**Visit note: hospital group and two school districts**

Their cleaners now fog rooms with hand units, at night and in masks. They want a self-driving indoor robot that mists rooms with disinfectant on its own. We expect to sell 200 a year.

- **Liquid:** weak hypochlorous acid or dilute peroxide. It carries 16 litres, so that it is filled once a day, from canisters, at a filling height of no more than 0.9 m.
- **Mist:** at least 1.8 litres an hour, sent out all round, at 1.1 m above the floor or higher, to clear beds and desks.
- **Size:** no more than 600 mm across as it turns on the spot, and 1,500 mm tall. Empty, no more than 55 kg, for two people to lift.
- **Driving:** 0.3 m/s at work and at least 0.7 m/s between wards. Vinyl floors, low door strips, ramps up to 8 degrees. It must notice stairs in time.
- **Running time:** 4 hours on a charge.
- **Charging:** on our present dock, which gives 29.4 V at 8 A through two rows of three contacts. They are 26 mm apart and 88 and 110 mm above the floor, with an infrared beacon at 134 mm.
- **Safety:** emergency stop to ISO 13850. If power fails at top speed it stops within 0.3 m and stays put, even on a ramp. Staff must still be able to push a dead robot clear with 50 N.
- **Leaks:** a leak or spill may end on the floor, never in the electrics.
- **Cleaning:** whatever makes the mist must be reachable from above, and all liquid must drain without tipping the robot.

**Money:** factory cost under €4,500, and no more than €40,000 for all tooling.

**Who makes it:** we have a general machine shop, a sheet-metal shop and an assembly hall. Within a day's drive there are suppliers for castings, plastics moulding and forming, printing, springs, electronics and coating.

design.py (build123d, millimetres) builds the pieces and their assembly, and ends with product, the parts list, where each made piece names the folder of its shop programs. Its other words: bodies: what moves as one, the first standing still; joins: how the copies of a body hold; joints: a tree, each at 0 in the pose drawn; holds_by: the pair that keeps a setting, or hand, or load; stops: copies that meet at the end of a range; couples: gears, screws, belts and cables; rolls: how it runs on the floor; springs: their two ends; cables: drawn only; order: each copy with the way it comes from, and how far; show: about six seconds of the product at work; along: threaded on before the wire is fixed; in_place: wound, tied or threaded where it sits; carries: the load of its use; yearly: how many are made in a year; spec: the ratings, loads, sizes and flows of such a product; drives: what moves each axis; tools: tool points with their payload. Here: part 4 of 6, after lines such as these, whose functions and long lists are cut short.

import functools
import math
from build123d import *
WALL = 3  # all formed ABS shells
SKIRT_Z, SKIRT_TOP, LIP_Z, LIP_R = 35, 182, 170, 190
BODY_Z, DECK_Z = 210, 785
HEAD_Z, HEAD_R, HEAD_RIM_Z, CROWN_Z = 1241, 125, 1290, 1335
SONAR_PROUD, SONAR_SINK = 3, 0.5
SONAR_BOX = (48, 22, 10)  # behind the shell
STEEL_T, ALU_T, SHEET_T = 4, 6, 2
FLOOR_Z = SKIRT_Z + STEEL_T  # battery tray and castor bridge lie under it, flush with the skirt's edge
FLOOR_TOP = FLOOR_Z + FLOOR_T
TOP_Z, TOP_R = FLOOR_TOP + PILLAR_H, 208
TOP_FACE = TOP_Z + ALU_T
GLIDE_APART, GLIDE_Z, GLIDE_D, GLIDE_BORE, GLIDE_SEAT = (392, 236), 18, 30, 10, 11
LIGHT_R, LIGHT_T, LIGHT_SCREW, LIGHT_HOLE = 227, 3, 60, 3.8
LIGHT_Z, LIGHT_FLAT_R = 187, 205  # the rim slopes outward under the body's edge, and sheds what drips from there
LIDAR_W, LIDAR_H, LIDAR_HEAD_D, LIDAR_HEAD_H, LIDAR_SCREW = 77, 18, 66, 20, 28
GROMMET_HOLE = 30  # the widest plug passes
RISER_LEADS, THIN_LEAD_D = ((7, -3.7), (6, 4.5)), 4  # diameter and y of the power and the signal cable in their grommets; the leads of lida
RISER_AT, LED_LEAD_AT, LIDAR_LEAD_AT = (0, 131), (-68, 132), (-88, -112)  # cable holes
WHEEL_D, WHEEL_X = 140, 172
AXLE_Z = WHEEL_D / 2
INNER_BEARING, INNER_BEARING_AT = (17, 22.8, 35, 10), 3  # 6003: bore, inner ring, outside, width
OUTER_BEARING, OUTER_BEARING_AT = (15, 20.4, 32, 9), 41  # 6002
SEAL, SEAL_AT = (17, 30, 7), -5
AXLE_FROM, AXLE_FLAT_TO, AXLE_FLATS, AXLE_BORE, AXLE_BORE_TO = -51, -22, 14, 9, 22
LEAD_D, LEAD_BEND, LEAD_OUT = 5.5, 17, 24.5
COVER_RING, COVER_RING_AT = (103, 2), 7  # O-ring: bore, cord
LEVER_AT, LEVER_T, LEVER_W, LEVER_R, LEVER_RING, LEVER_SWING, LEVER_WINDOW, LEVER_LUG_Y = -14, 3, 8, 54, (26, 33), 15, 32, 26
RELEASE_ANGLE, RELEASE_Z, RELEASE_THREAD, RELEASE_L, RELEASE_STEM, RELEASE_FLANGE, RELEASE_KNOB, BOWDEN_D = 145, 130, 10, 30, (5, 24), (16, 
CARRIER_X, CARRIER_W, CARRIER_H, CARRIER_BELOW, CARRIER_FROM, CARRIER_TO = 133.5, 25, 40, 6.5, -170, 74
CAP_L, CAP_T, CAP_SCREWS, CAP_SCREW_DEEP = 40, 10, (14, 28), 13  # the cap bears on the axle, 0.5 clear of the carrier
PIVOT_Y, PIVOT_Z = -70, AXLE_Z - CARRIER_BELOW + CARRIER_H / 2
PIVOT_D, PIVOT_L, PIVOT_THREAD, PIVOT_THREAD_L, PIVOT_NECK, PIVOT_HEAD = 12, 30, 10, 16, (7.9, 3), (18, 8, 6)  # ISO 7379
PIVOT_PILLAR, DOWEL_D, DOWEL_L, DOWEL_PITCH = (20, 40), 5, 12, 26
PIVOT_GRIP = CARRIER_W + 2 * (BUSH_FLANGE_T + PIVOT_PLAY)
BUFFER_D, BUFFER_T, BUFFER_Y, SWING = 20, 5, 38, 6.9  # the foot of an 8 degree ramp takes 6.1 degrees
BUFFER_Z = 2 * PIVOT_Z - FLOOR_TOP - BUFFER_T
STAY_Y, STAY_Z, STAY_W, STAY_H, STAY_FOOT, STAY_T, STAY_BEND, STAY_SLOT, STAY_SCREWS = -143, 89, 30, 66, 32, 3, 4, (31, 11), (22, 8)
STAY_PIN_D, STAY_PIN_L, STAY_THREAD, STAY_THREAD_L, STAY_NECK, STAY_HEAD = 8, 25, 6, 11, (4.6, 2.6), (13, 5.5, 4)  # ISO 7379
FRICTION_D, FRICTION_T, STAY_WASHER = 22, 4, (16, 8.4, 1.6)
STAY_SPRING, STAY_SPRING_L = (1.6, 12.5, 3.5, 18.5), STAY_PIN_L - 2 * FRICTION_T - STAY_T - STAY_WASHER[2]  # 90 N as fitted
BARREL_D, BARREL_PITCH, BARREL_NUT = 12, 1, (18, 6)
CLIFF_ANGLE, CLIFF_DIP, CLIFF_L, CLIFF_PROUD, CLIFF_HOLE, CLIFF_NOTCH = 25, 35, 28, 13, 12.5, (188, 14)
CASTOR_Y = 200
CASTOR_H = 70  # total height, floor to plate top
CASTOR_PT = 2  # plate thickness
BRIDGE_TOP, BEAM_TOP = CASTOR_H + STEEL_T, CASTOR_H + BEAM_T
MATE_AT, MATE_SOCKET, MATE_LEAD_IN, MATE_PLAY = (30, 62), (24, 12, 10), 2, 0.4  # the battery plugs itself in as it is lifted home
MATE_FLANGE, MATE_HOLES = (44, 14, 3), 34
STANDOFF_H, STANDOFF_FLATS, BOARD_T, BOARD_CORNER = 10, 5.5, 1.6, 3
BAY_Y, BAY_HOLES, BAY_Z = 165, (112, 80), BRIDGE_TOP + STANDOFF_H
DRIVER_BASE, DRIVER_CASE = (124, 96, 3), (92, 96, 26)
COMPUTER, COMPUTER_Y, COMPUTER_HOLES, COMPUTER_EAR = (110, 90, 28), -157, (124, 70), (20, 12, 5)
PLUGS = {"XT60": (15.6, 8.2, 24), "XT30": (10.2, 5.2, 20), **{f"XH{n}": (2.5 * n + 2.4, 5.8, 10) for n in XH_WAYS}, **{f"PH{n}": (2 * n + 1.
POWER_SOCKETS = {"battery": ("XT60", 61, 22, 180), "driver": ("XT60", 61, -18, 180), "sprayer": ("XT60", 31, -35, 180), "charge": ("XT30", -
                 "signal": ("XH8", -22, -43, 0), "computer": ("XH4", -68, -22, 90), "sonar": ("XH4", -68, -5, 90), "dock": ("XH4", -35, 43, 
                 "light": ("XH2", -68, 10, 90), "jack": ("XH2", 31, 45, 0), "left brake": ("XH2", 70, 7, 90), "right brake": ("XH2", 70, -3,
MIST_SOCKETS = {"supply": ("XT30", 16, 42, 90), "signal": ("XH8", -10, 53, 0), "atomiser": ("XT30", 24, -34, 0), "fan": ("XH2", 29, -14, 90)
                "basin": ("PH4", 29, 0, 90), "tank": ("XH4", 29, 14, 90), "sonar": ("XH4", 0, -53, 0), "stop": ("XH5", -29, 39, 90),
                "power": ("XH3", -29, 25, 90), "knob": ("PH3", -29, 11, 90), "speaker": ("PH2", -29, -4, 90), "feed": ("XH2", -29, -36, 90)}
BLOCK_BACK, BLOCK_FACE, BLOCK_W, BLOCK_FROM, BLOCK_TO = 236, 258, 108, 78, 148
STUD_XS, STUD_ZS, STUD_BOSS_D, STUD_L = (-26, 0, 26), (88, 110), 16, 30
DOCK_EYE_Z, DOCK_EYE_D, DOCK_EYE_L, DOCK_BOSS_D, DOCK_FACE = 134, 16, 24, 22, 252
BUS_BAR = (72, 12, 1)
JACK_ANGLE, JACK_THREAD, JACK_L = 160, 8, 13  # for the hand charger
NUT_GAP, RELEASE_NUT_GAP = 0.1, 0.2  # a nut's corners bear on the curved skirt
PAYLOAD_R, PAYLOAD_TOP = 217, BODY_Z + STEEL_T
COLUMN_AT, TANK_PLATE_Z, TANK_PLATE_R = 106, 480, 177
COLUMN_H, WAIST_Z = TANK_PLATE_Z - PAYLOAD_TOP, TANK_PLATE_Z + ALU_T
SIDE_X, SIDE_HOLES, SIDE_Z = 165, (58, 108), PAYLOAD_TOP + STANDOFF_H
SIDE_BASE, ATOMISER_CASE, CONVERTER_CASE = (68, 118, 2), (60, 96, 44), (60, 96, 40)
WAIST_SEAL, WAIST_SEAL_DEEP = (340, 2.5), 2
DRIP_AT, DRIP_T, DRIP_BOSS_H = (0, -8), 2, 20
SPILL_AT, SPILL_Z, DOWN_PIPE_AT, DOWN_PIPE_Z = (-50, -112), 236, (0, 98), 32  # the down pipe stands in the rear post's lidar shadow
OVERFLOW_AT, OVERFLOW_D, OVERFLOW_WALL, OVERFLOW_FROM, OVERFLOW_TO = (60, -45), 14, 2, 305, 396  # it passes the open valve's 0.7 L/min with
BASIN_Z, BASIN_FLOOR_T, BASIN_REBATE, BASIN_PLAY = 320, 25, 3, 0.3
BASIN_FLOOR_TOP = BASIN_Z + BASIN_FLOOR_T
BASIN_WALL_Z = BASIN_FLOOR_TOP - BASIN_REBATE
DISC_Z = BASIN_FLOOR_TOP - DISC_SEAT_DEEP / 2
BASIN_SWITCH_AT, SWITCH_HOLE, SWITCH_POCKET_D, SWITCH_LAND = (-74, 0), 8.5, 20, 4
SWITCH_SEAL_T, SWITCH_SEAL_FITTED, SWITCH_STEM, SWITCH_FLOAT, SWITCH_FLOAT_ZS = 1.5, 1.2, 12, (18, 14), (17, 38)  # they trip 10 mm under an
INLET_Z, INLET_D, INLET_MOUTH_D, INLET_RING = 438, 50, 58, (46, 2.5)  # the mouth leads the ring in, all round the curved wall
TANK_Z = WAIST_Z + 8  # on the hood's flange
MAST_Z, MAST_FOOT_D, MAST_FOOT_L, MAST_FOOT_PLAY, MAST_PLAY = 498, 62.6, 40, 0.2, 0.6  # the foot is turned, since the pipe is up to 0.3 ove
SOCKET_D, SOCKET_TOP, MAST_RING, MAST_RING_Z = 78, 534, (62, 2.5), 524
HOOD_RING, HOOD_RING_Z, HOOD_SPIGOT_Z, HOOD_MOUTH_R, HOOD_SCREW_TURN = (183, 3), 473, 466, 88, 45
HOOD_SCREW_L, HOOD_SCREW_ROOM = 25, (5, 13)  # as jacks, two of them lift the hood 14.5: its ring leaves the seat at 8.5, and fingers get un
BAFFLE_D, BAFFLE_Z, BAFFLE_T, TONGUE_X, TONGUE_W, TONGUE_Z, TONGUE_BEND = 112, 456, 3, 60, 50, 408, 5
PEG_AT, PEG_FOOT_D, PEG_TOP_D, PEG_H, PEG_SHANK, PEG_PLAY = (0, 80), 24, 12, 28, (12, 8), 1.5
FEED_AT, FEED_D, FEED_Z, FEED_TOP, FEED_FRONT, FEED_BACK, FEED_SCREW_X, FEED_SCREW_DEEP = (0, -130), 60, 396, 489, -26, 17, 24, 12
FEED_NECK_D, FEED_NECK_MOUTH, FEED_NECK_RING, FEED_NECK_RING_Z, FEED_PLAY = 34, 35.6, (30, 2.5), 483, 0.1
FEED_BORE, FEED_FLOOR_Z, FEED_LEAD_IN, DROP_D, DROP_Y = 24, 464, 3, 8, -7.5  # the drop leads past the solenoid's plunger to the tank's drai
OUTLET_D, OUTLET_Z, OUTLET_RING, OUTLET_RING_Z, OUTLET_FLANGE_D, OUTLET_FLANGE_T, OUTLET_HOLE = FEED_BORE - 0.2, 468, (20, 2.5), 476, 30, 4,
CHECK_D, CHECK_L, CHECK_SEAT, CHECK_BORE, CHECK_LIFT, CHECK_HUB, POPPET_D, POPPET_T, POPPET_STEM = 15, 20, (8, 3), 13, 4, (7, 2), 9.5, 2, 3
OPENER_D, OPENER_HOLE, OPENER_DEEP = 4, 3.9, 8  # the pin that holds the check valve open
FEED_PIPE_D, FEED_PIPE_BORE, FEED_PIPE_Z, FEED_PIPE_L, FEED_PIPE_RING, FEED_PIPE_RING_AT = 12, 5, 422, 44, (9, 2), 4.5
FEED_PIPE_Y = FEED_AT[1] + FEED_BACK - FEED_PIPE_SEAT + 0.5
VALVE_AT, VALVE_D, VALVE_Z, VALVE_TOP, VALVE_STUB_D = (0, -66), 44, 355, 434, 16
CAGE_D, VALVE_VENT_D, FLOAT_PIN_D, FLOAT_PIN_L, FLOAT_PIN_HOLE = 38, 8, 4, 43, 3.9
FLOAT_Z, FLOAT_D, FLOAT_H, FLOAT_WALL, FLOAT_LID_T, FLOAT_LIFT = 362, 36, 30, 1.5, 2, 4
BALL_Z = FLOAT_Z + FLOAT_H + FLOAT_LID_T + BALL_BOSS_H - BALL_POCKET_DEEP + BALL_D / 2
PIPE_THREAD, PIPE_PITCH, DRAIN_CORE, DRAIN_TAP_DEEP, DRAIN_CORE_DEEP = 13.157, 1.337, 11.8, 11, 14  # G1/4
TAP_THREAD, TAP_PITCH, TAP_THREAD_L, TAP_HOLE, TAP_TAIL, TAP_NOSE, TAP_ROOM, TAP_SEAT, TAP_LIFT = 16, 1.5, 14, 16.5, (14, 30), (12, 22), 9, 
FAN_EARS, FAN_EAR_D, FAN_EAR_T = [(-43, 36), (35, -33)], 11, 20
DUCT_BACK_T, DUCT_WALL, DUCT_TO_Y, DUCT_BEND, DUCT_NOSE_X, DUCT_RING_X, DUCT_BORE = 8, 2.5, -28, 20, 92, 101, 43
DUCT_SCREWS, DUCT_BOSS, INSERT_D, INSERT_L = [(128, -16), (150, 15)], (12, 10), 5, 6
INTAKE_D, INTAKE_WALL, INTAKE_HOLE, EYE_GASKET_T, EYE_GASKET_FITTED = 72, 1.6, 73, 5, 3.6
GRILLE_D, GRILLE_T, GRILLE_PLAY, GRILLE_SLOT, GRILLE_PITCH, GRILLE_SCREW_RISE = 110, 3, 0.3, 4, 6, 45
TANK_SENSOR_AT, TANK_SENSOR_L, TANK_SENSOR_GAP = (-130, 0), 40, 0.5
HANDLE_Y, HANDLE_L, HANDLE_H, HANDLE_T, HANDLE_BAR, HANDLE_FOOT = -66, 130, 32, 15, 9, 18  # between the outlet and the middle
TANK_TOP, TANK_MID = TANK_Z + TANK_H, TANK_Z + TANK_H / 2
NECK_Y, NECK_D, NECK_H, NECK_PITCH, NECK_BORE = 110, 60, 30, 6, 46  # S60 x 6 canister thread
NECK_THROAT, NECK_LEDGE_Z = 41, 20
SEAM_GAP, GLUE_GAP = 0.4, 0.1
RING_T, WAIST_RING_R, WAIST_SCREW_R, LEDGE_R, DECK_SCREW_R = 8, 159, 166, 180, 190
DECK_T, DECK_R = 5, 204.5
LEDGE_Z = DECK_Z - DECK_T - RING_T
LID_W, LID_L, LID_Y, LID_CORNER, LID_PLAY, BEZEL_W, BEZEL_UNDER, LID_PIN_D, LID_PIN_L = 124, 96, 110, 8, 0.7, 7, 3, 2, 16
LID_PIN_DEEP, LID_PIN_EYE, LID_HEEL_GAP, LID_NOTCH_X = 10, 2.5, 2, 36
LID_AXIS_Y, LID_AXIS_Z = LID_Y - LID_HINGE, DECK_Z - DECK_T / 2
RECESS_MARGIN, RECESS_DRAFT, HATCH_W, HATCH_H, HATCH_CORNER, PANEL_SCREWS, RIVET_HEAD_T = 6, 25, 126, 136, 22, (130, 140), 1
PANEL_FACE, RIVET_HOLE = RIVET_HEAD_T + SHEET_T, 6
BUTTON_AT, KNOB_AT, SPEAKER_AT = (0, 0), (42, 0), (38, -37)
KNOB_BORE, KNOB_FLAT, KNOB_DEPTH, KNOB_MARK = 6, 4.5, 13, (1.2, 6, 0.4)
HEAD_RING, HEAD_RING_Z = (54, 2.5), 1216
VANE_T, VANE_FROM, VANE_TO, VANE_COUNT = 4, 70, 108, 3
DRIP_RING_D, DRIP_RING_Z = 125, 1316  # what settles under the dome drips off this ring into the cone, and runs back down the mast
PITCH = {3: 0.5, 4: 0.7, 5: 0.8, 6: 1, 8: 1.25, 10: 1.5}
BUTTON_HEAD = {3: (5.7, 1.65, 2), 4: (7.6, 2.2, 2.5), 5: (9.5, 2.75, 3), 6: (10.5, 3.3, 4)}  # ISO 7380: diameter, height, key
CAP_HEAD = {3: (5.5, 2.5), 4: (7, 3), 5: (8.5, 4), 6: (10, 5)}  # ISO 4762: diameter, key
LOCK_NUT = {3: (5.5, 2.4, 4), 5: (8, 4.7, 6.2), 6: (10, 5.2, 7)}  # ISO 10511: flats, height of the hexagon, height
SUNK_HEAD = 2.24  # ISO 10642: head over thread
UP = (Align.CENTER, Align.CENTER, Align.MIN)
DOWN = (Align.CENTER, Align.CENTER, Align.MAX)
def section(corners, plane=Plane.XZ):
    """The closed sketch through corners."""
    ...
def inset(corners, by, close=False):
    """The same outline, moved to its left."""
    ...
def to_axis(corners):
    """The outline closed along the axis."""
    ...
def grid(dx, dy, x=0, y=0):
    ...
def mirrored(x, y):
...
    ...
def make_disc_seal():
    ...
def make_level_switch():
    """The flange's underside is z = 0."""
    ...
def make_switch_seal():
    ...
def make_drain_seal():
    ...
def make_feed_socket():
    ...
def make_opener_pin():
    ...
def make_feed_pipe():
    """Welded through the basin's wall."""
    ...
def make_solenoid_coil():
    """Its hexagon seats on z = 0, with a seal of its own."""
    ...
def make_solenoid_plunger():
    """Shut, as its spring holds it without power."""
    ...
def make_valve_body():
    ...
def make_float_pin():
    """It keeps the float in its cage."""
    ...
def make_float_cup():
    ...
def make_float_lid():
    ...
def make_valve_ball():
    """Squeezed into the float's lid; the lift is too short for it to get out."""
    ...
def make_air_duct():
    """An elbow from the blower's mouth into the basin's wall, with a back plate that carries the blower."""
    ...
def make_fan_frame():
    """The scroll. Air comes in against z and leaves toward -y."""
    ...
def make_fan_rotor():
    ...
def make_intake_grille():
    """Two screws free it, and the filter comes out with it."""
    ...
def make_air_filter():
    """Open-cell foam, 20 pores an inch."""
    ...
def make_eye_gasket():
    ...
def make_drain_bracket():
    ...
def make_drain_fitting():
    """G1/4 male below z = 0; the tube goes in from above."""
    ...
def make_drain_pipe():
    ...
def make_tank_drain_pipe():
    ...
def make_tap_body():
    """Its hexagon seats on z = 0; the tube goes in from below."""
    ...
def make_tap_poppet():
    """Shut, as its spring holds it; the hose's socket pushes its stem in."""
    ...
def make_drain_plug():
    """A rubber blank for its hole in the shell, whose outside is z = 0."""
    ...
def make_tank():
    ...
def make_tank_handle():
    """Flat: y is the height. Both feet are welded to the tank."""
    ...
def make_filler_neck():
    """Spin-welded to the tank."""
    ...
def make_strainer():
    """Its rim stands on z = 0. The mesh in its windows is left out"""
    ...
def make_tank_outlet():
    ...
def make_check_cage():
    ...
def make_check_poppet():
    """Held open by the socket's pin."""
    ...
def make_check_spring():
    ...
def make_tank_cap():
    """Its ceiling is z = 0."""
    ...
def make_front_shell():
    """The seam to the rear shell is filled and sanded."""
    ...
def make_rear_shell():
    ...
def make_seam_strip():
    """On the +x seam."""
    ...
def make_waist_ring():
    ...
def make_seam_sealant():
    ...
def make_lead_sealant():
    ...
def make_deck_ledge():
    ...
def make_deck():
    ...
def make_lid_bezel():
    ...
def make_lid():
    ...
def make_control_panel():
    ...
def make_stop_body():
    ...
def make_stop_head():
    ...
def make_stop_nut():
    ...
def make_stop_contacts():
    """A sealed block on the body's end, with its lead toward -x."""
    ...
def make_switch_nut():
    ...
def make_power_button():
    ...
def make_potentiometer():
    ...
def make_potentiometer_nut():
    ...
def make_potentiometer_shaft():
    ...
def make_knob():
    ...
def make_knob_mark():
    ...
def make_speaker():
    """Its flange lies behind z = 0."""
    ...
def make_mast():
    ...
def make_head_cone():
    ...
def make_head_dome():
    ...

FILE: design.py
def make_drip_ring():
    with BuildPart() as ring:
        revolve(section(DRIP_RING_TOP + [(r, DRIP_RING_Z) for r, _ in DRIP_RING_TOP[::-1]]), Axis.Z)
    return ring.part


def make_head_collar():
    with BuildPart() as collar:
        revolve(section(HEAD_COLLAR), Axis.Z)
        revolve(groove(HEAD_RING, HEAD_RING_Z), Axis.Z, mode=Mode.SUBTRACT)
    return collar.part


def make_head_vane():
    """Flat: x is the radius and y the height. Three of them carry the dome."""
    with BuildPart() as vane:
        room = section(to_axis(inset(CONE_INSIDE, GLUE_GAP) + inset(DOME_INSIDE, GLUE_GAP)), Plane.XY)
        extrude(room, amount=VANE_T, dir=(0, 0, 1))
        with Locations(((VANE_FROM + VANE_TO) / 2, HEAD_RIM_Z)):
            Box(VANE_TO - VANE_FROM, CROWN_Z - HEAD_Z, 2 * VANE_T, mode=Mode.INTERSECT)
    return vane.part


# ======== Standard parts: a screw's head bears on z = 0

def shank(d, length):
    return [(d / 2, -length, -0.12 * d), (0, -length)]


def socket_screw(outline, key, deep):
    with BuildPart() as screw:
        revolve(section(outline), Axis.Z)
        with BuildSketch(Plane.XY.offset(outline[0][1])):
            RegularPolygon(key / 2, 6, major_radius=False)
        extrude(amount=-deep, mode=Mode.SUBTRACT)
    return screw.part


@functools.cache
def make_button_screw(d, length):
    head, height, key = BUTTON_HEAD[d]
    return socket_screw([(0, height), (0.22 * head, height), (0.45 * head, 0.4 * height), (head / 2, 0.15 * height), (head / 2, 0), (d / 2, 0), *shank(d, length)], key, 0.6 * height)


@functools.cache
def make_cap_screw(d, length):
    head, key = CAP_HEAD[d]
    return socket_screw([(0, d), (head / 2, d, -0.1 * d), (head / 2, 0), (d / 2, 0), *shank(d, length)], key, 0.55 * d)


@functools.cache
def make_sunk_screw(d, length):
    head = SUNK_HEAD * d
    return socket_screw([(0, 0), (head / 2, 0), (d / 2, (d - head) / 2), *shank(d, length)], BUTTON_HEAD[d][2], 0.4 * d)


@functools.cache
def make_tapping_screw(length):
    with BuildPart() as screw:
        revolve(section([(0, 2.9), (2.2, 2.9), (3.3, 1.7), (3.3, 0), (1.75, 0), (1.75, 2.8 - length), (0.35, -length), (0, -length)]), Axis.Z)
        with Locations(Pos(0, 0, 2.9), Pos(0, 0, 2.9) * Rot(0, 0, 90)):
            Box(3.6, 0.8, 1.6, align=DOWN, mode=Mode.SUBTRACT)
    return screw.part


def make_nut(d, flats, height):
    with BuildPart() as nut:
        with BuildSketch():
            RegularPolygon(flats / 2, 6, major_radius=False)
            Circle(d / 2, mode=Mode.SUBTRACT)
        extrude(amount=height)
    return nut.part


def make_lock_nut(d):
    flats, hexagon, height = LOCK_NUT[d]
    with BuildPart() as nut:
        add(make_nut(d, flats, hexagon))
        Cylinder(0.46 * flats, height, align=UP)  # nylon insert
        Hole(d / 2)
    return nut.part


def make_standoff(height, stud):
    with BuildPart() as standoff:  # M3, male and female
        Cylinder(0.59 * STANDOFF_FLATS, height, align=UP)
        chamfer(standoff.edges().filter_by(GeomType.CIRCLE), 0.08 * STANDOFF_FLATS)
        with BuildSketch():
            RegularPolygon(STANDOFF_FLATS / 2, 6, major_radius=False, rotation=30)
        extrude(amount=height, mode=Mode.INTERSECT)
        with Locations((0, 0, height)):
            Cylinder(3 / 2, 6, align=DOWN, mode=Mode.SUBTRACT)
        Cylinder(3 / 2 - 0.65 * PITCH[3], 1.5 * PITCH[3], align=DOWN)  # undercut
        with Locations((0, 0, -1.5 * PITCH[3])):
            Cylinder(3 / 2, stud - 1.5 * PITCH[3], align=DOWN)
        chamfer(standoff.edges().group_by(Axis.Z)[0], 0.6 * PITCH[3])
    return standoff.part


def make_insert():
    with BuildPart() as insert:  # M4
        Cylinder(INSERT_D / 2, INSERT_L, align=DOWN)
        Hole(4 / 2)
    return insert.part


def make_rivet_nut():
    with BuildPart() as nut:  # M4
        revolve(section([(2.35, RIVET_HEAD_T), (4.5, RIVET_HEAD_T), (4.5, 0), (3, 0), (3, -10, -0.4), (2, -10), (2, -5.5), (2.35, -5.5)]), Axis.Z)
    return nut.part


def make_lid_pin():
    with BuildPart() as pin:
        Cylinder(LID_PIN_D / 2, LID_PIN_L, align=UP)
        chamfer(pin.edges().filter_by(GeomType.CIRCLE), 0.2)
        Hole(LID_PIN_D / 2 - 0.4)
        with Locations((0, -LID_PIN_D / 2)):  # slot
            Box(0.24, LID_PIN_D, LID_PIN_L, align=UP, mode=Mode.SUBTRACT)
    return pin.part


def make_o_ring(size):
    with BuildPart() as ring:
        Torus((size[0] + size[1]) / 2, size[1] / 2)
    return ring.part


def make_grommet(plate, leads):
    """It seals in the plate and on its cables. The slit by which it goes round them is left out"""
    neck = GROMMET_HOLE / 2
    with BuildPart() as grommet:
        revolve(section([(0, -3), (neck - 0.5, -3), (neck + 1, 0), (neck, 0), (neck, plate), (neck + 2.5, plate), (neck + 2.5, plate + 2, 1), (0, plate + 2)]), Axis.Z)
        for d, y in leads:
            with Locations((0, y)):
                Hole(d / 2)
    return grommet.part


def make_dowel():
    with BuildPart() as dowel:
        Cylinder(DOWEL_D / 2, DOWEL_L, align=UP)
        chamfer(dowel.edges().filter_by(GeomType.CIRCLE), 0.5)
    return dowel.part


# ======== Places of the units

SIDES = [Rot(0, 0, 0), Rot(0, 0, 180)]  # left, right
HUBS = [side * Pos(WHEEL_X, 0, AXLE_Z) * Rot(0, 90, 0) for side in SIDES]
CARRIERS = [Pos(x, y, AXLE_Z) for x, y in mirrored(CARRIER_X, 0)]
OUTWARD = [Rot(0, side * 90, 0) for side in (1, -1)]  # z to the left, z to the right
PIVOT_AXES = [Pos(x, y, PIVOT_Z) * turn for (x, y), turn in zip(mirrored(CARRIER_X, PIVOT_Y), OUTWARD)]
CASTORS = [Pos(0, end * CASTOR_Y, CASTOR_H) * Rot(0, 0, -90) for end in (-1, 1)]  # front, back
SONARS = [*SKIRT_SONARS, NOSE]
POWER_BOARD_AT, MIST_BOARD_AT = Pos(0, BAY_Y, BAY_Z), BRACKET * Pos(0, 0, STANDOFF_H)
SIDE_UNITS = [side * Pos(SIDE_X, 0, SIDE_Z) for side in SIDES]  # atomiser driver, converter
LID = Pos(0, LID_Y, DECK_Z - DECK_T) * Rot(0, 0, 180)  # hinged on the mast's side
FACE = PANEL * Pos(0, 0, PANEL_FACE)
FEED = Pos(*FEED_AT)
FEED_PIPE = Pos(0, FEED_PIPE_Y, FEED_PIPE_Z) * BACKWARD
DRAIN_PORTS = [place * FLIP * Pos(0, 0, SWITCH_SEAL_FITTED) for place in (Pos(*DRAIN_PORT_AT, BASIN_Z), FEED * Pos(0, DROP_Y, FEED_Z))]  # basin, tank
TAPS = [DRAIN_FOOT_AT * seat * FLIP for seat in DRAIN_SEATS]
LEVEL_SEAT = Pos(*BASIN_SWITCH_AT, BASIN_FLOOR_TOP)
CLIFFS = [foot * CLIFF_SEAT for foot in CLIFF_FEET]
STAY_AXES = [Pos(x, y, STAY_Z) * turn for (x, y), turn in zip(mirrored(CARRIER_X + CARRIER_W / 2, STAY_Y), OUTWARD)]
TANK_SENSOR = Pos(*TANK_SENSOR_AT, TANK_Z - TANK_SENSOR_GAP) * FLIP


def at(places, z, turn=Rot(0, 0, 0)):
    return [Pos(x, y, z) * turn for x, y in places]


def sockets(kind):
    """The places of all plugs of a kind, on the power board first."""
    return [board * Pos(x, y, BOARD_T) * Rot(0, 0, angle) for board, table in ((POWER_BOARD_AT, POWER_SOCKETS), (MIST_BOARD_AT, MIST_SOCKETS))
            for plug, x, y, angle in table.values() if plug == kind]


def copies(piece, places):
    return [place * piece for place in places]


if __name__ == "__main__":
    assembly = Compound(children=[
        Pos(0, 0, FLOOR_Z) * make_floor_plate(),  # Floor plate-1
        Pos(0, 0, SKIRT_Z) * make_castor_bridge(),  # Castor bridge-1
        *copies(make_sunk_screw(5, 10), at(BRIDGE_SCREWS, SKIRT_Z, FLIP)),  # Bridge screw
        *copies(make_glide(), at(GLIDES, FLOOR_Z)),  # Glide
        *copies(make_cap_screw(5, 16), at(GLIDES, FLOOR_Z - GLIDE_SEAT, FLIP)),  # Glide screw
        *copies(make_castor_plate(), CASTORS),  # Castor plate
        *copies(make_castor_fork(), CASTORS),  # Castor fork
        *copies(make_castor_wheel(), CASTORS),  # Castor wheel
        *copies(make_button_screw(6, 14), at(CASTOR_SCREWS, BRIDGE_TOP)),  # Castor screw
        *copies(make_sunk_screw(6, 16), at(BEAM_CASTOR_SCREWS, BEAM_TOP)),  # Front castor screw
        *copies(make_lock_nut(6), at(BEAM_CASTOR_SCREWS + CASTOR_SCREWS, CASTOR_H - CASTOR_PT, FLIP)),  # Castor nut
        *copies(make_pillar(), at(PILLARS, FLOOR_TOP)),  # Pillar
        *copies(make_button_screw(6, 16), at(PILLARS, FLOOR_Z, FLIP)),  # Floor screw
        *copies(make_pivot_pillar(), [Pos(x, y, FLOOR_TOP) * side for (x, y), side in zip(PIVOTS, SIDES)]),  # Pivot pillar
        *copies(make_dowel(), at(DOWELS, FLOOR_Z)),  # Dowel
        *copies(make_sunk_screw(6, 16), at(PIVOTS, FLOOR_Z, FLIP)),  # Pivot pillar screw
        *copies(make_stop_post(), at(BUFFERS, BUFFER_Z + BUFFER_T)),  # Stop post
        *copies(make_buffer(), at(BUFFERS, FLOOR_TOP) + at(BUFFERS, BUFFER_Z)),  # Buffer
        *copies(make_carrier(), CARRIERS),  # Carrier
        *copies(make_bush(), [axis * turn * Pos(0, 0, CARRIER_W / 2) for axis in PIVOT_AXES for turn in (Location(), FLIP)]),  # Bush
        *copies(make_pivot_screw(), [axis * Pos(0, 0, PIVOT_GRIP / 2 - PIVOT_L) for axis in PIVOT_AXES]),  # Pivot screw
        Pos(0, 0, CASTOR_H) * make_rocker_beam(),  # Rocker beam-1
        *copies(make_button_screw(6, 16), at(BEAM_SCREWS, CASTOR_H, FLIP)),  # Beam screw
        *copies(make_cap_screw(6, 8), at(SPRING_SEATS, FLOOR_TOP)),  # Spring screw
        *copies(make_rocker_spring(), at(SPRING_SEATS, FLOOR_TOP)),  # Rocker spring
        *copies(make_stay_blade(), STAYS),  # Stay blade

        *copies(make_button_screw(5, 8), at(STAY_FOOT_SCREWS, FLOOR_TOP + STAY_T)),  # Stay screw
        *copies(make_friction_washer(), [axis * Pos(0, 0, z) for axis in STAY_AXES for z in (0, FRICTION_T + STAY_T)]),  # Friction washer
        *copies(washer(*STAY_WASHER), [axis * Pos(0, 0, 2 * FRICTION_T + STAY_T) for axis in STAY_AXES]),  # Stay washer
        *copies(make_stay_spring(), [axis * Pos(0, 0, STAY_PIN_L - STAY_SPRING_L) for axis in STAY_AXES]),  # Stay spring
        *copies(make_stay_pin(), STAY_AXES),  # Stay pin
        *copies(make_axle_cap(), [carrier * Pos(0, 0, -AXLE_FLATS / 2 - CAP_T) for carrier in CARRIERS]),  # Axle cap
        *copies(make_cap_screw(5, 20), [carrier * place for carrier in CARRIERS for place in at(grid(*CAP_SCREWS), -AXLE_FLATS / 2 - CAP_T, FLIP)]),  # Cap screw
        *copies(make_axle(), HUBS),  # Axle
        *copies(make_lead_potting(), HUBS),  # Lead potting
        *copies(make_stator_core(), HUBS),  # Stator core
        *copies(make_stator_winding(), HUBS),  # Stator winding
        *copies(make_hall_board(), HUBS),  # Hall board
        *copies(make_magnet_ring(), HUBS),  # Magnet ring
        *copies(make_encoder_ring(), HUBS),  # Encoder ring
        *copies(make_wheel_rim(), HUBS),  # Wheel rim
        *copies(make_wheel_cover(), HUBS),  # Wheel cover
        *copies(make_tyre(), HUBS),  # Tyre
        *copies(make_bearing_inner(INNER_BEARING), [hub * Pos(0, 0, INNER_BEARING_AT) for hub in HUBS]),  # Cover bearing inner ring
        *copies(make_bearing_outer(INNER_BEARING), [hub * Pos(0, 0, INNER_BEARING_AT) for hub in HUBS]),  # Cover bearing outer ring
        *copies(make_bearing_inner(OUTER_BEARING), [hub * Pos(0, 0, OUTER_BEARING_AT) for hub in HUBS]),  # Rim bearing inner ring
        *copies(make_bearing_outer(OUTER_BEARING), [hub * Pos(0, 0, OUTER_BEARING_AT) for hub in HUBS]),  # Rim bearing outer ring
        *copies(make_shaft_seal(), [hub * Pos(0, 0, SEAL_AT) for hub in HUBS]),  # Shaft seal
        *copies(make_o_ring(COVER_RING), [hub * Pos(0, 0, COVER_RING_AT) for hub in HUBS]),  # Cover O-ring
        *copies(make_cap_screw(3, 10), [hub * place for hub in HUBS for place in at(COVER_SCREWS, 0, FLIP)]),  # Cover screw
        *copies(make_brake_plate(), [hub * Pos(0, 0, AXLE_FLAT_TO - STEEL_T) for hub in HUBS]),  # Brake plate
        *copies(make_brake_body(), HUBS),  # Brake body
        *copies(make_brake_disc(), HUBS),  # Brake disc
        *copies(make_brake_lever(), HUBS),  # Brake lever
        *copies(make_sunk_screw(4, 10), [hub * place for hub in HUBS for place in at(BRAKE_SCREWS, AXLE_FLAT_TO - STEEL_T, FLIP)]),  # Brake screw
        Pos(0, 0, SKIRT_Z) * make_battery_tray(),  # Battery tray-1
        Pos(0, 0, FLOOR_Z) * make_battery(),  # Battery-1
        *copies(make_sunk_screw(5, 12), at(BATTERY_SCREWS, SKIRT_Z, FLIP)),  # Battery screw
        *copies(make_sunk_screw(5, 10), at(TRAY_SCREWS, SKIRT_Z, FLIP)),  # Battery tray screw
        Pos(*MATE_AT, TOP_Z) * make_battery_plug(),  # Battery plug-1
        *copies(make_button_screw(3, 8), at(MATE_SCREWS, TOP_Z - MATE_FLANGE[2], FLIP)),  # Battery plug screw
        *copies(make_standoff(STANDOFF_H, STEEL_T), at(BAY_SCREWS, BRIDGE_TOP) + at(SIDE_STANDOFFS, PAYLOAD_TOP) + [BRACKET * Pos(x, y) for x, y in grid(*SIDE_HOLES)]),  # Board standoff
        Pos(0, -BAY_Y, BEAM_TOP) * make_wheel_driver(),  # Wheel driver-1
        *copies(make_button_screw(3, 8), at(DRIVER_SCREWS, BEAM_TOP + DRIVER_BASE[2])),  # Driver screw
        POWER_BOARD_AT * make_power_board(),  # Power board-1
        MIST_BOARD_AT * make_mist_board(),  # Mist board-1
        SIDE_UNITS[0] * make_atomiser_driver(),  # Atomiser driver-1
        SIDE_UNITS[1] * make_converter(),  # Converter-1
        *copies(make_button_screw(3, 6), at(BAY_SCREWS, BAY_Z + BOARD_T) + at(SIDE_STANDOFFS, SIDE_Z + SIDE_BASE[2]) + [MIST_BOARD_AT * place for place in at(grid(*SIDE_HOLES), BOARD_T)]),  # Board screw
        *copies(make_plug("XT60"), sockets("XT60")),  # Plug XT60
        *copies(make_plug("XT30"), sockets("XT30")),  # Plug XT30
        *copies(make_plug("XH2"), sockets("XH2")),  # Plug XH2
        *copies(make_plug("XH3"), sockets("XH3")),  # Plug XH3
        *copies(make_plug("XH4"), sockets("XH4")),  # Plug XH4
        *copies(make_plug("XH5"), sockets("XH5")),  # Plug XH5
        *copies(make_plug("XH8"), sockets("XH8")),  # Plug XH8
        *copies(make_plug("PH2"), sockets("PH2")),  # Plug PH2
        *copies(make_plug("PH3"), sockets("PH3")),  # Plug PH3
        *copies(make_plug("PH4"), sockets("PH4")),  # Plug PH4
        Pos(0, 0, TOP_Z) * make_top_plate(),  # Top plate-1
        *copies(make_button_screw(6, 16), at(PILLARS + PIVOTS + BUFFERS, TOP_FACE)),  # Top screw
        *copies(make_grommet(ALU_T, [(THIN_LEAD_D, 0)]), at(TOP_GROMMETS, TOP_Z)),  # Top grommet
        Pos(*RISER_AT, TOP_Z) * make_grommet(ALU_T, RISER_LEADS),  # Base grommet-1
        Pos(0, COMPUTER_Y, TOP_Z) * make_computer(),  # Computer-1
        *copies(make_button_screw(3, 10), at(COMPUTER_SCREWS, TOP_Z - COMPUTER_EAR[2], FLIP)),  # Computer screw
        Pos(0, 0, TOP_FACE) * make_lidar_base(),  # Lidar base-1
        Pos(0, 0, TOP_FACE + LIDAR_H + 0.3) * make_lidar_head(),  # Lidar head-1
        *copies(make_button_screw(3, 10), at(LIDAR_SCREWS, TOP_Z, FLIP)),  # Lidar screw
        Pos(0, 0, TOP_FACE) * make_led_strip(),  # LED strip-1
        *copies(make_slot_post(), at(POSTS, TOP_FACE)),  # Slot post
        *copies(make_button_screw(6, 16), at(POSTS, TOP_Z, FLIP) + at(POSTS, PAYLOAD_TOP)),  # Post screw
        Location() * make_skirt(),  # Skirt-1
        *copies(make_button_screw(4, 10), at(SKIRT_SCREWS, LIP_Z)),  # Skirt screw
        *copies(make_sonar_sleeve(), [pair * eye for pair in SONARS for eye in SONAR_EYES]),  # Sonar sleeve
        *copies(make_sonar(), SONARS),  # Sonar
        Location() * make_charging_block(),  # Charging block-1
        *copies(make_tapping_screw(13), BLOCK_SCREWS),  # Block screw
        *copies(make_charging_stud(), [Pos(x, BLOCK_FACE, z) * BACKWARD for x, z in STUDS]),  # Charging stud
        *copies(make_bus_bar(), [Pos(0, BLOCK_BACK - BUS_BAR[2], z) * BACKWARD for z in STUD_ZS]),  # Bus bar
        *copies(make_lock_nut(5), [Pos(x, BLOCK_BACK - BUS_BAR[2], z) * BACKWARD * FLIP for x, z in STUDS]),  # Stud nut
        Pos(0, DOCK_FACE, DOCK_EYE_Z) * BACKWARD * make_dock_eye(),  # Dock eye-1
        JACK * make_charging_jack(),  # Charging jack-1
        JACK * Pos(0, 0, -WALL - NUT_GAP) * FLIP * make_nut(JACK_THREAD, 13, 4),  # Jack nut-1
        *copies(make_release_bush(), RELEASES),  # Release bush
        *copies(make_release_knob(), RELEASES),  # Release knob
        *copies(make_nut(RELEASE_THREAD, 16, 5), [place * Pos(0, 0, -WALL - RELEASE_NUT_GAP) * FLIP for place in RELEASES]),  # Release nut
        *copies(make_standoff(LIGHT_Z - TOP_FACE, ALU_T), at(LIGHT_SCREWS, TOP_FACE)),  # Light standoff
        Location() * make_light_plate(),  # Light plate-1
        Pos(*RISER_AT, LIGHT_Z) * make_grommet(LIGHT_T, RISER_LEADS),  # Light grommet-1
        *copies(make_button_screw(3, 8), at(LIGHT_SCREWS, LIGHT_Z + LIGHT_T)),  # Light screw
        Pos(0, 0, BODY_Z) * make_payload_plate(),  # Payload plate-1
        Pos(*RISER_AT, BODY_Z) * make_grommet(STEEL_T, RISER_LEADS),  # Riser grommet-1
        *copies(make_cliff_bracket(), CLIFF_FEET),  # Cliff bracket
        *copies(make_cliff_sensor(), [seat * Pos(0, 0, -CLIFF_PROUD) for seat in CLIFFS]),  # Cliff sensor
        *copies(make_nut(BARREL_D, *BARREL_NUT), [seat * side for seat in CLIFFS for side in (Pos(0, 0, SHEET_T), FLIP)] + at([TANK_SENSOR_AT], TANK_PLATE_Z, FLIP)),  # Sensor nut
        *copies(make_button_screw(4, 6), at(CLIFF_FOOT_SCREWS + DRAIN_FOOT_SCREWS, PAYLOAD_TOP + SHEET_T)),  # Foot screw
        *copies(make_column(), at(COLUMNS, PAYLOAD_TOP)),  # Column
        *copies(make_button_screw(6, 16), at(COLUMNS, BODY_Z, FLIP)),  # Column screw
        Pos(*DRIP_AT, PAYLOAD_TOP) * make_standoff(DRIP_BOSS_H, STEEL_T),  # Tray standoff-1
        Pos(*DRIP_AT, PAYLOAD_TOP) * make_drip_tray(),  # Drip tray-1
        Pos(*DOWN_PIPE_AT, DOWN_PIPE_Z) * make_down_pipe(),  # Down pipe-1
        Pos(*DRIP_AT, PAYLOAD_TOP + DRIP_BOSS_H + DRIP_T) * make_button_screw(3, 6),  # Tray screw-1
        Pos(0, 0, TANK_PLATE_Z) * make_tank_plate(),  # Tank plate-1
        *copies(make_sunk_screw(6, 18), at(COLUMNS, WAIST_Z)),  # Tank plate screw
        Pos(*SPILL_AT, SPILL_Z) * make_spill_pipe(),  # Spill pipe-1
        Pos(0, 0, WAIST_Z - WAIST_SEAL_DEEP / 2) * make_o_ring(WAIST_SEAL),  # Waist O-ring-1
        TANK_SENSOR * make_tank_sensor(),  # Tank sensor-1
        Location() * make_board_bracket(),  # Board bracket-1
        *copies(make_button_screw(4, 8), at(BRACKET_SCREWS, TANK_PLATE_Z - SHEET_T, FLIP)),  # Bracket screw
        Pos(0, 0, BASIN_Z) * make_basin_floor(),  # Basin floor-1
        Pos(0, 0, BASIN_WALL_Z) * make_basin_wall(),  # Basin wall-1
        Pos(*OVERFLOW_AT, OVERFLOW_FROM) * make_overflow_pipe(),  # Overflow pipe-1
        Pos(*OVERFLOW_AT, OVERFLOW_FROM) * make_duckbill(),  # Duckbill-1
        Location() * make_hood(),  # Hood-1
        Pos(0, 0, HOOD_RING_Z) * make_o_ring(HOOD_RING),  # Hood O-ring-1
        *copies(make_sunk_screw(4, HOOD_SCREW_L), at(HOOD_SCREWS, TANK_Z)),  # Hood screw
        Pos(0, 0, BAFFLE_Z) * make_baffle(),  # Baffle-1
        *copies(make_baffle_post(), at(BAFFLE_POSTS, BAFFLE_Z)),  # Baffle post
        Pos(*PEG_AT, TANK_Z) * make_tank_peg(),  # Tank peg-1
        *copies(make_sunk_screw(5, 20), at(BASIN_SCREWS, WAIST_Z)),  # Basin screw
        *copies(make_piezo_disc(), at(DISCS, DISC_Z)),  # Piezo disc
        *copies(make_disc_seal(), at(DISCS, DISC_Z)),  # Disc seal
        Pos(0, 0, BASIN_FLOOR_TOP) * make_disc_clamp(),  # Disc clamp-1
        *copies(make_tapping_screw(13), at(CLAMP_SCREWS, BASIN_FLOOR_TOP + SHEET_T)),  # Clamp screw
        LEVEL_SEAT * make_switch_seal(),  # Switch seal-1
        LEVEL_SEAT * Pos(0, 0, SWITCH_SEAL_FITTED) * make_level_switch(),  # Level switch-1
        LEVEL_SEAT * Pos(0, 0, -SWITCH_LAND) * FLIP * make_nut(8, 13, 4),  # Level switch nut-1
        Pos(*VALVE_AT) * make_valve_body(),  # Valve body-1
        FEED_PIPE * make_feed_pipe(),  # Feed pipe-1
        *copies(make_o_ring(FEED_PIPE_RING), [FEED_PIPE * Pos(0, 0, z) for z in (FEED_PIPE_RING_AT, FEED_PIPE_L - FEED_PIPE_RING_AT)]),  # Feed O-ring
        FEED * make_feed_socket(),  # Feed socket-1
        FEED * Pos(0, 0, FEED_NECK_RING_Z) * make_o_ring(FEED_NECK_RING),  # Socket O-ring-1
        FEED * Pos(0, 0, FEED_FLOOR_Z - OPENER_DEEP) * make_opener_pin(),  # Opener pin-1
        *copies(make_sunk_screw(4, 16), at(FEED_SCREWS, WAIST_Z)),  # Feed screw
        FEED * SOLENOID * make_solenoid_coil(),  # Solenoid coil-1
        FEED * SOLENOID * make_solenoid_plunger(),  # Solenoid plunger-1
        Pos(*VALVE_AT, FLOAT_Z) * make_float_cup(),  # Float cup-1
        Pos(*VALVE_AT, FLOAT_Z + FLOAT_H) * make_float_lid(),  # Float lid-1
        Pos(*VALVE_AT, BALL_Z) * make_valve_ball(),  # Valve ball-1
        Pos(*VALVE_AT, FLOAT_Z - FLOAT_PIN_D / 2) * Rot(0, 90, 0) * make_float_pin(),  # Float pin-1
        Location() * make_air_duct(),  # Air duct-1
        Pos(DUCT_RING_X, 0, INLET_Z) * Rot(0, 90, 0) * make_o_ring(INLET_RING),  # Duct O-ring-1
        *copies(make_insert(), at(DUCT_SCREWS, TANK_PLATE_Z) + [FAN * place for place in at(FAN_EARS, 0)]),  # Duct insert
        *copies(make_sunk_screw(4, 12), at(DUCT_SCREWS, WAIST_Z)),  # Duct screw
        FAN * make_fan_frame(),  # Fan frame-1
        FAN * make_fan_rotor(),  # Fan rotor-1
        *copies(make_cap_screw(4, 25), [FAN * place for place in at(FAN_EARS, FAN_EAR_T)]),  # Fan screw
        EYE * FLIP * make_eye_gasket(),  # Eye gasket-1
        EYE * Pos(0, 0, INTAKE_WALL) * make_air_filter(),  # Air filter-1
        Location() * make_intake_grille(),  # Intake grille-1
        *copies(make_button_screw(4, 14), [place * Pos(0, 0, GRILLE_PLAY + GRILLE_T) for place in GRILLE_SCREWS]),  # Grille screw
        *copies(make_drain_seal(), [port * Pos(0, 0, -SWITCH_SEAL_FITTED) for port in DRAIN_PORTS]),  # Drain seal
        *copies(make_drain_fitting(), DRAIN_PORTS),  # Drain fitting
        Location() * make_drain_pipe(),  # Drain pipe-1
        Location() * make_tank_drain_pipe(),  # Tank drain pipe-1
        DRAIN_FOOT_AT * make_drain_bracket(),  # Drain bracket-1
        *copies(make_tap_body(), TAPS),  # Drain tap body
        *copies(make_tap_poppet(), TAPS),  # Drain tap poppet
        *copies(make_nut(TAP_THREAD, 24, 8), [tap * FLIP * Pos(0, 0, SHEET_T) for tap in TAPS]),  # Drain tap nut
        *copies(make_drain_plug(), [hole * Pos(0, 0, -SONAR_SINK) for hole in DRAIN_HOLES]),  # Drain plug
        Location() * make_tank(),  # Tank-1
        FEED * make_tank_outlet(),  # Tank outlet-1
        FEED * Pos(0, 0, OUTLET_RING_Z) * make_o_ring(OUTLET_RING),  # Outlet seal-1
        FEED * Pos(0, 0, OUTLET_Z) * make_check_cage(),  # Check valve cage-1
        FEED * Pos(0, 0, OUTLET_Z) * make_check_poppet(),  # Check valve poppet-1
        FEED * Pos(0, 0, OUTLET_Z + CHECK_SEAT[1] + CHECK_LIFT + POPPET_T) * make_check_spring(),  # Check valve spring-1
        Pos(0, HANDLE_Y + HANDLE_T / 2, TANK_TOP) * Rot(90, 0, 0) * make_tank_handle(),  # Tank handle-1
        Pos(0, NECK_Y, TANK_TOP) * make_filler_neck(),  # Filler neck-1
        Pos(0, NECK_Y, TANK_TOP + NECK_LEDGE_Z) * make_strainer(),  # Strainer-1
        Pos(0, NECK_Y, TANK_TOP + NECK_H) * make_tank_cap(),  # Tank cap-1
        Location() * make_front_shell(),  # Front shell-1
        Location() * make_rear_shell(),  # Rear shell-1
        *copies(make_seam_strip(), SIDES),  # Seam strip
        Pos(0, 0, WAIST_Z) * make_waist_ring(),  # Waist ring-1
        SIDES[0] * make_seam_sealant(),  # Seam sealant-1
        SIDES[1] * make_lead_sealant(),  # Lead sealant-1
        *copies(make_cap_screw(4, 14), at(WAIST_SCREWS, WAIST_Z + RING_T)),  # Waist screw
        Pos(0, 0, LEDGE_Z) * make_deck_ledge(),  # Deck ledge-1
        *copies(make_insert(), at(DECK_SCREWS, LEDGE_Z + RING_T)),  # Deck insert
        Pos(0, 0, DECK_Z - DECK_T) * make_deck(),  # Deck-1
        *copies(make_sunk_screw(4, 12), at(DECK_SCREWS, DECK_Z)),  # Deck screw
        LID * make_lid_bezel(),  # Lid bezel-1
        LID * make_lid(),  # Lid-1
        *copies(make_lid_pin(), [Pos(side * (LID_W / 2 - LID_PIN_DEEP), LID_AXIS_Y, LID_AXIS_Z) * Rot(0, side * 90, 0) for side in (1, -1)]),  # Lid pin
        *copies(make_rivet_nut(), [PANEL * place for place in at(grid(*PANEL_SCREWS), 0)] + GRILLE_SCREWS),  # Rivet nut
        FACE * Pos(0, 0, -SHEET_T) * make_control_panel(),  # Control panel-1

        *copies(make_button_screw(4, 14), [FACE * place for place in at(grid(*PANEL_SCREWS), 0)]),  # Panel screw
        STOP * make_stop_body(),  # Stop button body-1
        STOP * make_stop_head(),  # Stop button head-1
        STOP * make_stop_nut(),  # Stop button nut-1
        STOP * make_stop_contacts(),  # Stop button contacts-1
        FACE * Pos(*BUTTON_AT) * make_power_button(),  # Power switch-1
        FACE * Pos(*BUTTON_AT, -SHEET_T) * make_switch_nut(),  # Switch nut-1
        FACE * Pos(*KNOB_AT) * make_potentiometer(),  # Potentiometer body-1
        FACE * Pos(*KNOB_AT) * make_potentiometer_shaft(),  # Potentiometer shaft-1
        FACE * Pos(*KNOB_AT) * make_potentiometer_nut(),  # Potentiometer nut-1
        FACE * Pos(*KNOB_AT, 16 - KNOB_DEPTH) * make_knob(),  # Mist knob-1
        FACE * Pos(*KNOB_AT, 16 - KNOB_DEPTH) * make_knob_mark(),  # Mist knob mark-1
        FACE * Pos(*SPEAKER_AT, -SHEET_T) * make_speaker(),  # Speaker-1
        *copies(make_button_screw(3, 10), [FACE * place for place in at(SPEAKER_SCREWS, 0)]),  # Speaker screw
        *copies(make_lock_nut(3), [FACE * place for place in at(SPEAKER_SCREWS, -SHEET_T - 2, FLIP)]),  # Speaker nut
        Pos(0, 0, MAST_Z) * make_mast(),  # Mast-1
        Pos(0, 0, MAST_RING_Z) * make_o_ring(MAST_RING),  # Mast O-ring-1
        Location() * make_head_collar(),  # Head collar-1
        Pos(0, 0, HEAD_RING_Z) * make_o_ring(HEAD_RING),  # Head O-ring-1
        Location() * make_head_cone(),  # Head cone-1
        *copies(make_head_vane(), [Rot(0, 0, 90 + 360 * k / VANE_COUNT) * Pos(0, VANE_T / 2) * Rot(90, 0, 0) for k in range(VANE_COUNT)]),  # Head vane
        Location() * make_head_dome(),  # Head dome-1
        Location() * make_drip_ring(),  # Drip ring-1
    ])


# ======== Words for the product

WHITE, BLUE, BLACK = "#dddddf paint", "#90a7c6 paint", "black plastic"
S235, DC01, ALU, A2 = "mild steel S235", "steel DC01", "aluminium 6061-T6", "stainless steel A2"
HUB_MOTOR = "frameless outrunner motor 106 x 20, 24 V, 5 N m, 110 rpm, Hall sensors and magnetic encoder"
CASTOR = "swivel castor, top plate 60 x 60, 50 x 20 rubber, 40 kg"
LIDAR = "rotating 2D lidar with its brushless spindle motor, 12 m, 10 Hz, 5 V 2.5 W, USB"
BLOWER = "centrifugal blower fan 97 x 94 x 33 with potted brushless motor, 24 V 14 W, 54 m3/h, 300 Pa"
BRAKE = "spring-applied brake 84 x 18 with square hub and hand release lever, 5 N m, 24 V 17 W"
RELEASE = "twist-lock pull knob M10 x 1 with its Bowden cable, 15 mm stroke"
STOP_BUTTON = "emergency stop button 22 mm, 40 mm head, twist release, 2 NC in a sealed block with its lead, IP67"
POTENTIOMETER = "rotary potentiometer 16 mm, 10k linear, D shaft 18, M7"
KNOB = "control knob for shaft 6 mm D, 20 x 16, black"
DRAIN_TAP = "PP panel-mount quick coupling plug M16 x 1.5, self-closing with a spring-loaded poppet, push-in end for 10 mm tube, FKM seals"
SOLENOID_VALVE = "direct-acting solenoid valve operator M16 x 1.5, normally closed, for a 4 mm seat, 24 V 4 W, PPS wetted parts, FKM tip and seal"
CHECK_VALVE = "cartridge check valve 15 x 20, spring-loaded, PP with FKM seal"
ABOVE, BELOW, BEHIND, AHEAD = (0, 0, 1), (0, 0, -1), (0, 1, 0), (0, -1, 0)


def made(name, material, finish, **more):
    return {name: {"folder": name.lower().replace(" ", "_"), "material": material, "finish": finish, **more}}


def unit(name, material, finish, grams, *threads, **more):
    return {"bought": name, "material": material, "finish": finish, "grams": grams, **({"threads": list(threads)} if threads else {}), **more}


def thread(male, d, start, end, pitch=None, x=0, y=0):
    return {"male": male, "d": d, "pitch": pitch or PITCH[d], "from": [x, y, start], "to": [x, y, end]}


def standoff(height, stud, grams):
    return unit(f"male-female hexagon standoff M3 x {height} + {stud}, 5.5 across flats, brass", "brass", "brass", grams,
                thread(True, 3, -1.5 * PITCH[3], -stud), thread(False, 3, height, height - 6))


def o_ring(size, material="rubber FKM"):
    return {"bought": "ORING {}x{}".format(*size), "material": material}


def names(piece, first, last=None, step=1):
    return [f"{piece}-{n}" for n in range(first, (last or first) + 1, step)]


def spot(place, x=0, y=0, z=0):
    return tuple(round(v, 2) for v in (place * Pos(x, y, z)).position)


def normal(place, sign=1):
    return [round(sign * v, 4) for v in Plane(place).z_dir]


def put(pieces, way=None, travel=40):
    pieces = [pieces] if isinstance(pieces, str) else pieces
    return {"put": pieces, **({"from": list(way), "travel": travel} if way else {})}


def unit_in(group, steps, way, travel=40):
    """Builds a group aside, and puts it in."""
    return [{"group": group, "steps": steps}, put("@" + group, way, travel)]


def cable(d, finish, *corners, bend=3.3, carried=0, ends=()):
    """Straight runs between corners, bent at so many diameters; carried: how many of the first corners the rocker takes along; ends: the bodies that it links."""
    spots = [Vector(c) for c in corners]
    through = [(0, spots[0], spots[1] - spots[0])]
    for k, here in enumerate(spots[1:-1], 1):
        back, on = (spots[k - 1] - here).normalized(), (spots[k + 1] - here).normalized()
        half, radius = math.acos(back.dot(on)) / 2, bend * d
        through += [(k, here + back * radius / math.tan(half), -back), (k, here + (back + on).normalized() * (radius / math.sin(half) - radius), on - back),
                    (k, here + on * radius / math.tan(half), on)]
    through.append((len(spots) - 1, spots[-1], spots[-1] - spots[-2]))
    apart = [now for now, following in zip(through, through[1:]) if now[0] == 0 or (following[1] - now[1]).length > 1] + through[-1:]
    linked = dict(zip((0, len(spots) - 1), ends))
    return {"d": d, "finish": finish, "through": [[linked.get(k, "rocker" if k < carried else "frame"), [round(v, 2) for v in point], [round(v, 4) for v in way.normalized()]] for k, point, way in apart]}


def from_plug(board, table, name, height, along):
    """A cable's first two corners: the top of a plug, and straight over it at a height above the board's underside."""
    kind, x, y, angle = table[name]
    return [spot(board * Pos(x, y) * Rot(0, 0, angle), along, 0, z) for z in (BOARD_T + PLUGS[kind][2], height)]


def base_plug(name, z, along=0):
    return from_plug(POWER_BOARD_AT, POWER_SOCKETS, name, z - BAY_Z, along)


def mist_plug(name, y):
    return from_plug(MIST_BOARD_AT, MIST_SOCKETS, name, y - MIST_BOARD_AT.position.Y, 0)


def from_cliff(n, y):
    """One of the two leads at a cliff sensor's tail, to its first corner."""
    return [spot(CLIFFS[n - 1], 0, y, CLIFF_L - CLIFF_PROUD + rise) for rise in (0, 16)]


def round_shell(r, z, *angles):
    """Corners on a circle, at angles from the face."""
    return [spot(Rot(0, 0, angle), 0, -r, z) for angle in angles]


def plugs_on(table, before=()):
    """The copies of the plugs on a board."""
    kinds = [plug for plug, *_ in (*before, *table.values())]
    return [f"Plug {kind}-{kinds[:k + 1].count(kind)}" for k, kind in enumerate(kinds)][len(before):]


POWER_PLUGS, MIST_PLUGS = plugs_on(POWER_SOCKETS), plugs_on(MIST_SOCKETS, tuple(POWER_SOCKETS.values()))
DRIVE_UNITS = (("left", 1, 1), ("right", 2, -1))  # name, number of its copies, side in x
CASTOR_UNITS = (("front", 1, -1), ("rear", 2, 1))
TAP_NAMES = ("drain tap", "tank tap")
OUTLET_MOUTH = [*FEED_AT, TANK_Z + 2]
TERMINAL_X, TERMINAL_Z = DRIVER_CASE[0] / 2 + 14, BEAM_TOP + DRIVER_BASE[2] + 7
PORT_X, PORT_Z = -COMPUTER[0] / 2 - 4, TOP_Z - COMPUTER_EAR[2] - COMPUTER[2] + 16
OUTPUT_X, OUTPUT_Z, CONVERTER_Z = SIDE_X - ATOMISER_CASE[0] / 2 - 4, SIDE_Z + ATOMISER_CASE[2] - 6, SIDE_Z + CONVERTER_CASE[2] - 6
SONAR_BACK = -SONAR_SINK - WALL - 2.5 - SONAR_BOX[2]
LANE_X, UNDER_LIGHT_Z, TOP_LEAD_Z = 108, 183, 174  # cables run beside the battery, then over the carriers, and under the light plate to the sockets there
LEVER_X, LEVER_Z = WHEEL_X + LEVER_AT + LEVER_T / 2, AXLE_Z + LEVER_R
MOTOR_LEAD_X, MOTOR_LEAD_Z = WHEEL_X + AXLE_FROM - LEAD_BEND, PIVOT_Z + CARRIER_H / 2 + 6
RISER_POWER, RISER_SIGNAL = ((RISER_AT[0], RISER_AT[1] + y) for _, y in RISER_LEADS)


def pivot_steps(side, n, x):
    """One carrier, pressed down on its spring and screwed to its pillar, then its friction stay."""
    out, inward = (x, 0, 0), (-x, 0, 0)
    return [*unit_in(f"{side} pillar", [put(f"Pivot pillar-{n}"), put(names("Dowel", 2 * n - 1, 2 * n), BELOW, 15)], ABOVE), put(f"Pivot pillar screw-{n}", BELOW, 25),
            put(f"Spring screw-{n}", ABOVE, 20), put(f"Rocker spring-{n}", ABOVE, 20),
            *unit_in(f"{side} carrier", [put(f"Carrier-{n}"), put(f"Bush-{2 * n - 1}", out, 20), put(f"Bush-{2 * n}", inward, 20)], ABOVE, 110), put(f"Pivot screw-{n}", out, 50),
            put(f"Stay blade-{n}", out), put(names("Stay screw", 2 * n - 1, 2 * n), ABOVE, 20), put(f"Friction washer-{2 * n - 1}", ABOVE),
            *unit_in(f"{side} stay pin", [put(f"Stay pin-{n}"), *[put(piece, inward) for piece in (f"Stay spring-{n}", f"Stay washer-{n}", f"Friction washer-{2 * n}")]], out)]


def wheel_steps(side, n, x):
    """One hub motor with its brake, built and clamped to its carrier from below."""
    out, inward = (x, 0, 0), (-x, 0, 0)
    wheel = [put(f"Axle-{n}"), put([f"Stator core-{n}", f"Stator winding-{n}", f"Hall board-{n}"], out, 50), {"put": [f"Lead potting-{n}"], "in_place": "poured"},
             *unit_in(f"{side} cover", [put(f"Wheel cover-{n}"), put(f"Shaft seal-{n}", out), put([f"Cover bearing inner ring-{n}", f"Cover bearing outer ring-{n}"], out),
                                        put(f"Encoder ring-{n}", out), put(f"Cover O-ring-{n}", out)], inward, 70),
             *unit_in(f"{side} rim", [put(f"Wheel rim-{n}"), put([f"Rim bearing inner ring-{n}", f"Rim bearing outer ring-{n}"], inward, 60),
                                      put(f"Magnet ring-{n}", inward, 50), put(f"Tyre-{n}", inward, 50)], out, 60),
             put(names("Cover screw", 6 * n - 5, 6 * n), inward, 20),
             *unit_in(f"{side} brake", [put(f"Brake plate-{n}"), put([f"Brake body-{n}", f"Brake disc-{n}", f"Brake lever-{n}"], out, 20), put(names("Brake screw", 3 * n - 2, 3 * n), inward, 20)], inward, 55)]
    return [*unit_in(f"{side} hub motor", wheel, BELOW, 115), put(f"Axle cap-{n}", BELOW), put(names("Cap screw", 4 * n - 3, 4 * n), BELOW)]


def castor_steps(n, screw):
    return [put([f"Castor plate-{n}", f"Castor fork-{n}", f"Castor wheel-{n}"], BELOW), put(names(screw, 1, 4), ABOVE, 20), put(names("Castor nut", 4 * n - 3, 4 * n), BELOW, 12)]


def cliff_steps(n):
    """One cliff sensor, set on its bracket and screwed to the payload plate."""
    back, forth = normal(CLIFFS[n - 1]), normal(CLIFFS[n - 1], -1)
    sensor = [put(f"Cliff bracket-{n}"), put(f"Cliff sensor-{n}", back, 30), put(f"Sensor nut-{2 * n - 1}", back, 20), put(f"Sensor nut-{2 * n}", forth, 20)]
    return [*unit_in(f"cliff sensor {n}", sensor, ABOVE), put(names("Foot screw", 2 * n - 1, 2 * n), ABOVE, 20)]


def sonar_steps(n):
    return [put(names("Sonar sleeve", 2 * n - 1, 2 * n), normal(SONARS[n - 1]), 15), put(f"Sonar-{n}", normal(SONARS[n - 1], -1), 20)]


product = {
    "name": "Mobile disinfectant misting robot",
    "yearly": 200,
    "pieces": {
        **made("Floor plate", S235, "black paint"),
        **made("Castor bridge", S235, "black paint"),
        **made("Pillar", ALU, "aluminium"),
        **made("Top plate", ALU, "aluminium"),
        **made("Battery tray", S235, "black paint"),
        **made("Glide", "PP", "light grey plastic"),
        **made("Pivot pillar", ALU, "aluminium"),
        **made("Stop post", ALU, "aluminium"),
        **made("Buffer", "rubber NBR", "black rubber"),
        **made("Rocker beam", S235, "black paint"),
        **made("Carrier", ALU, "aluminium"),
        **made("Axle cap", S235, "zinc steel"),
        **made("Axle", "alloy steel 42CrMo4", "blackened steel"),
        **made("Wheel rim", ALU, "black anodised aluminium"),
        **made("Wheel cover", ALU, "black anodised aluminium"),
        **made("Brake plate", S235, "zinc steel"),
        **made("Power board", "FR4", "green"),
        **made("Mist board", "FR4", "green"),
        **made("Slot post", "free-cutting steel 11SMnPb30", "black paint"),
        **made("Skirt", "ABS", WHITE),
        **made("Charging block", "PA12", BLACK),
        **made("Bus bar", "copper", "tin"),
        **made("Light plate", "acrylic", "#d6f7f7 plastic"),
        **made("Payload plate", S235, "light grey paint"),
        **made("Column", ALU, "aluminium"),
        **made("Drip tray", "PP", "white plastic"),
        **made("Down pipe", "PP", "dark grey plastic"),
        **made("Tank plate", ALU, "anodised aluminium"),
        **made("Spill pipe", "PVC", "grey plastic"),
        **made("Board bracket", DC01, "zinc steel"),
        **made("Basin floor", "PP", "light grey plastic", threads=[thread(False, PIPE_THREAD, 0, DRAIN_TAP_DEEP, PIPE_PITCH, *DRAIN_PORT_AT)]),
        **made("Basin wall", "PP", "light grey plastic"),
        **made("Hood", "PP", "light grey plastic"),
        **made("Overflow pipe", "PP", "light grey plastic"),
        **made("Tank peg", "PP", "light grey plastic"),
        **made("Disc clamp", "stainless steel 316", "stainless steel"),
        **made("Valve body", "PP", "white plastic"),
        **made("Float cup", "PP", "white plastic"),
        **made("Float lid", "PP", "white plastic"),
        **made("Float pin", "PP", "white plastic"),
        **made("Air duct", "PA12", "dark grey plastic"),
        **made("Tank", "HDPE", "#ecece4 plastic"),
        **made("Filler neck", "HDPE", "#ecece4 plastic"),
        **made("Tank outlet", "HDPE", "#ecece4 plastic"),
        **made("Tank handle", "HDPE", "#ecece4 plastic"),
        **made("Front shell", "ABS", WHITE),
        **made("Rear shell", "ABS", WHITE),
        **made("Seam strip", "ABS", "white plastic"),
        **made("Waist ring", "ABS", "white plastic"),
        **made("Deck ledge", "ABS", "white plastic"),
        **made("Deck", "ABS", BLUE),
        **made("Lid bezel", "PA12", BLUE),
        **made("Lid", "PA12", BLUE),
        **made("Control panel", DC01, WHITE),
        **made("Mast", "PVC", "#dddddf plastic"),
        **made("Head collar", "ABS", "#90a7c6 plastic"),
        **made("Head cone", "ABS", BLUE),
        **made("Head vane", "ABS", "#90a7c6 plastic"),
        **made("Head dome", "ABS", BLUE),
        **made("Rocker spring", "spring steel", "zinc steel"),
        **made("Stay spring", "spring steel", "zinc steel"),
        **made("Stay blade", "stainless steel 304", "stainless steel"),
        **made("Cliff bracket", DC01, "zinc steel"),
        **made("Baffle", "PP", "light grey plastic"),
        **made("Baffle post", "PP", "light grey plastic"),
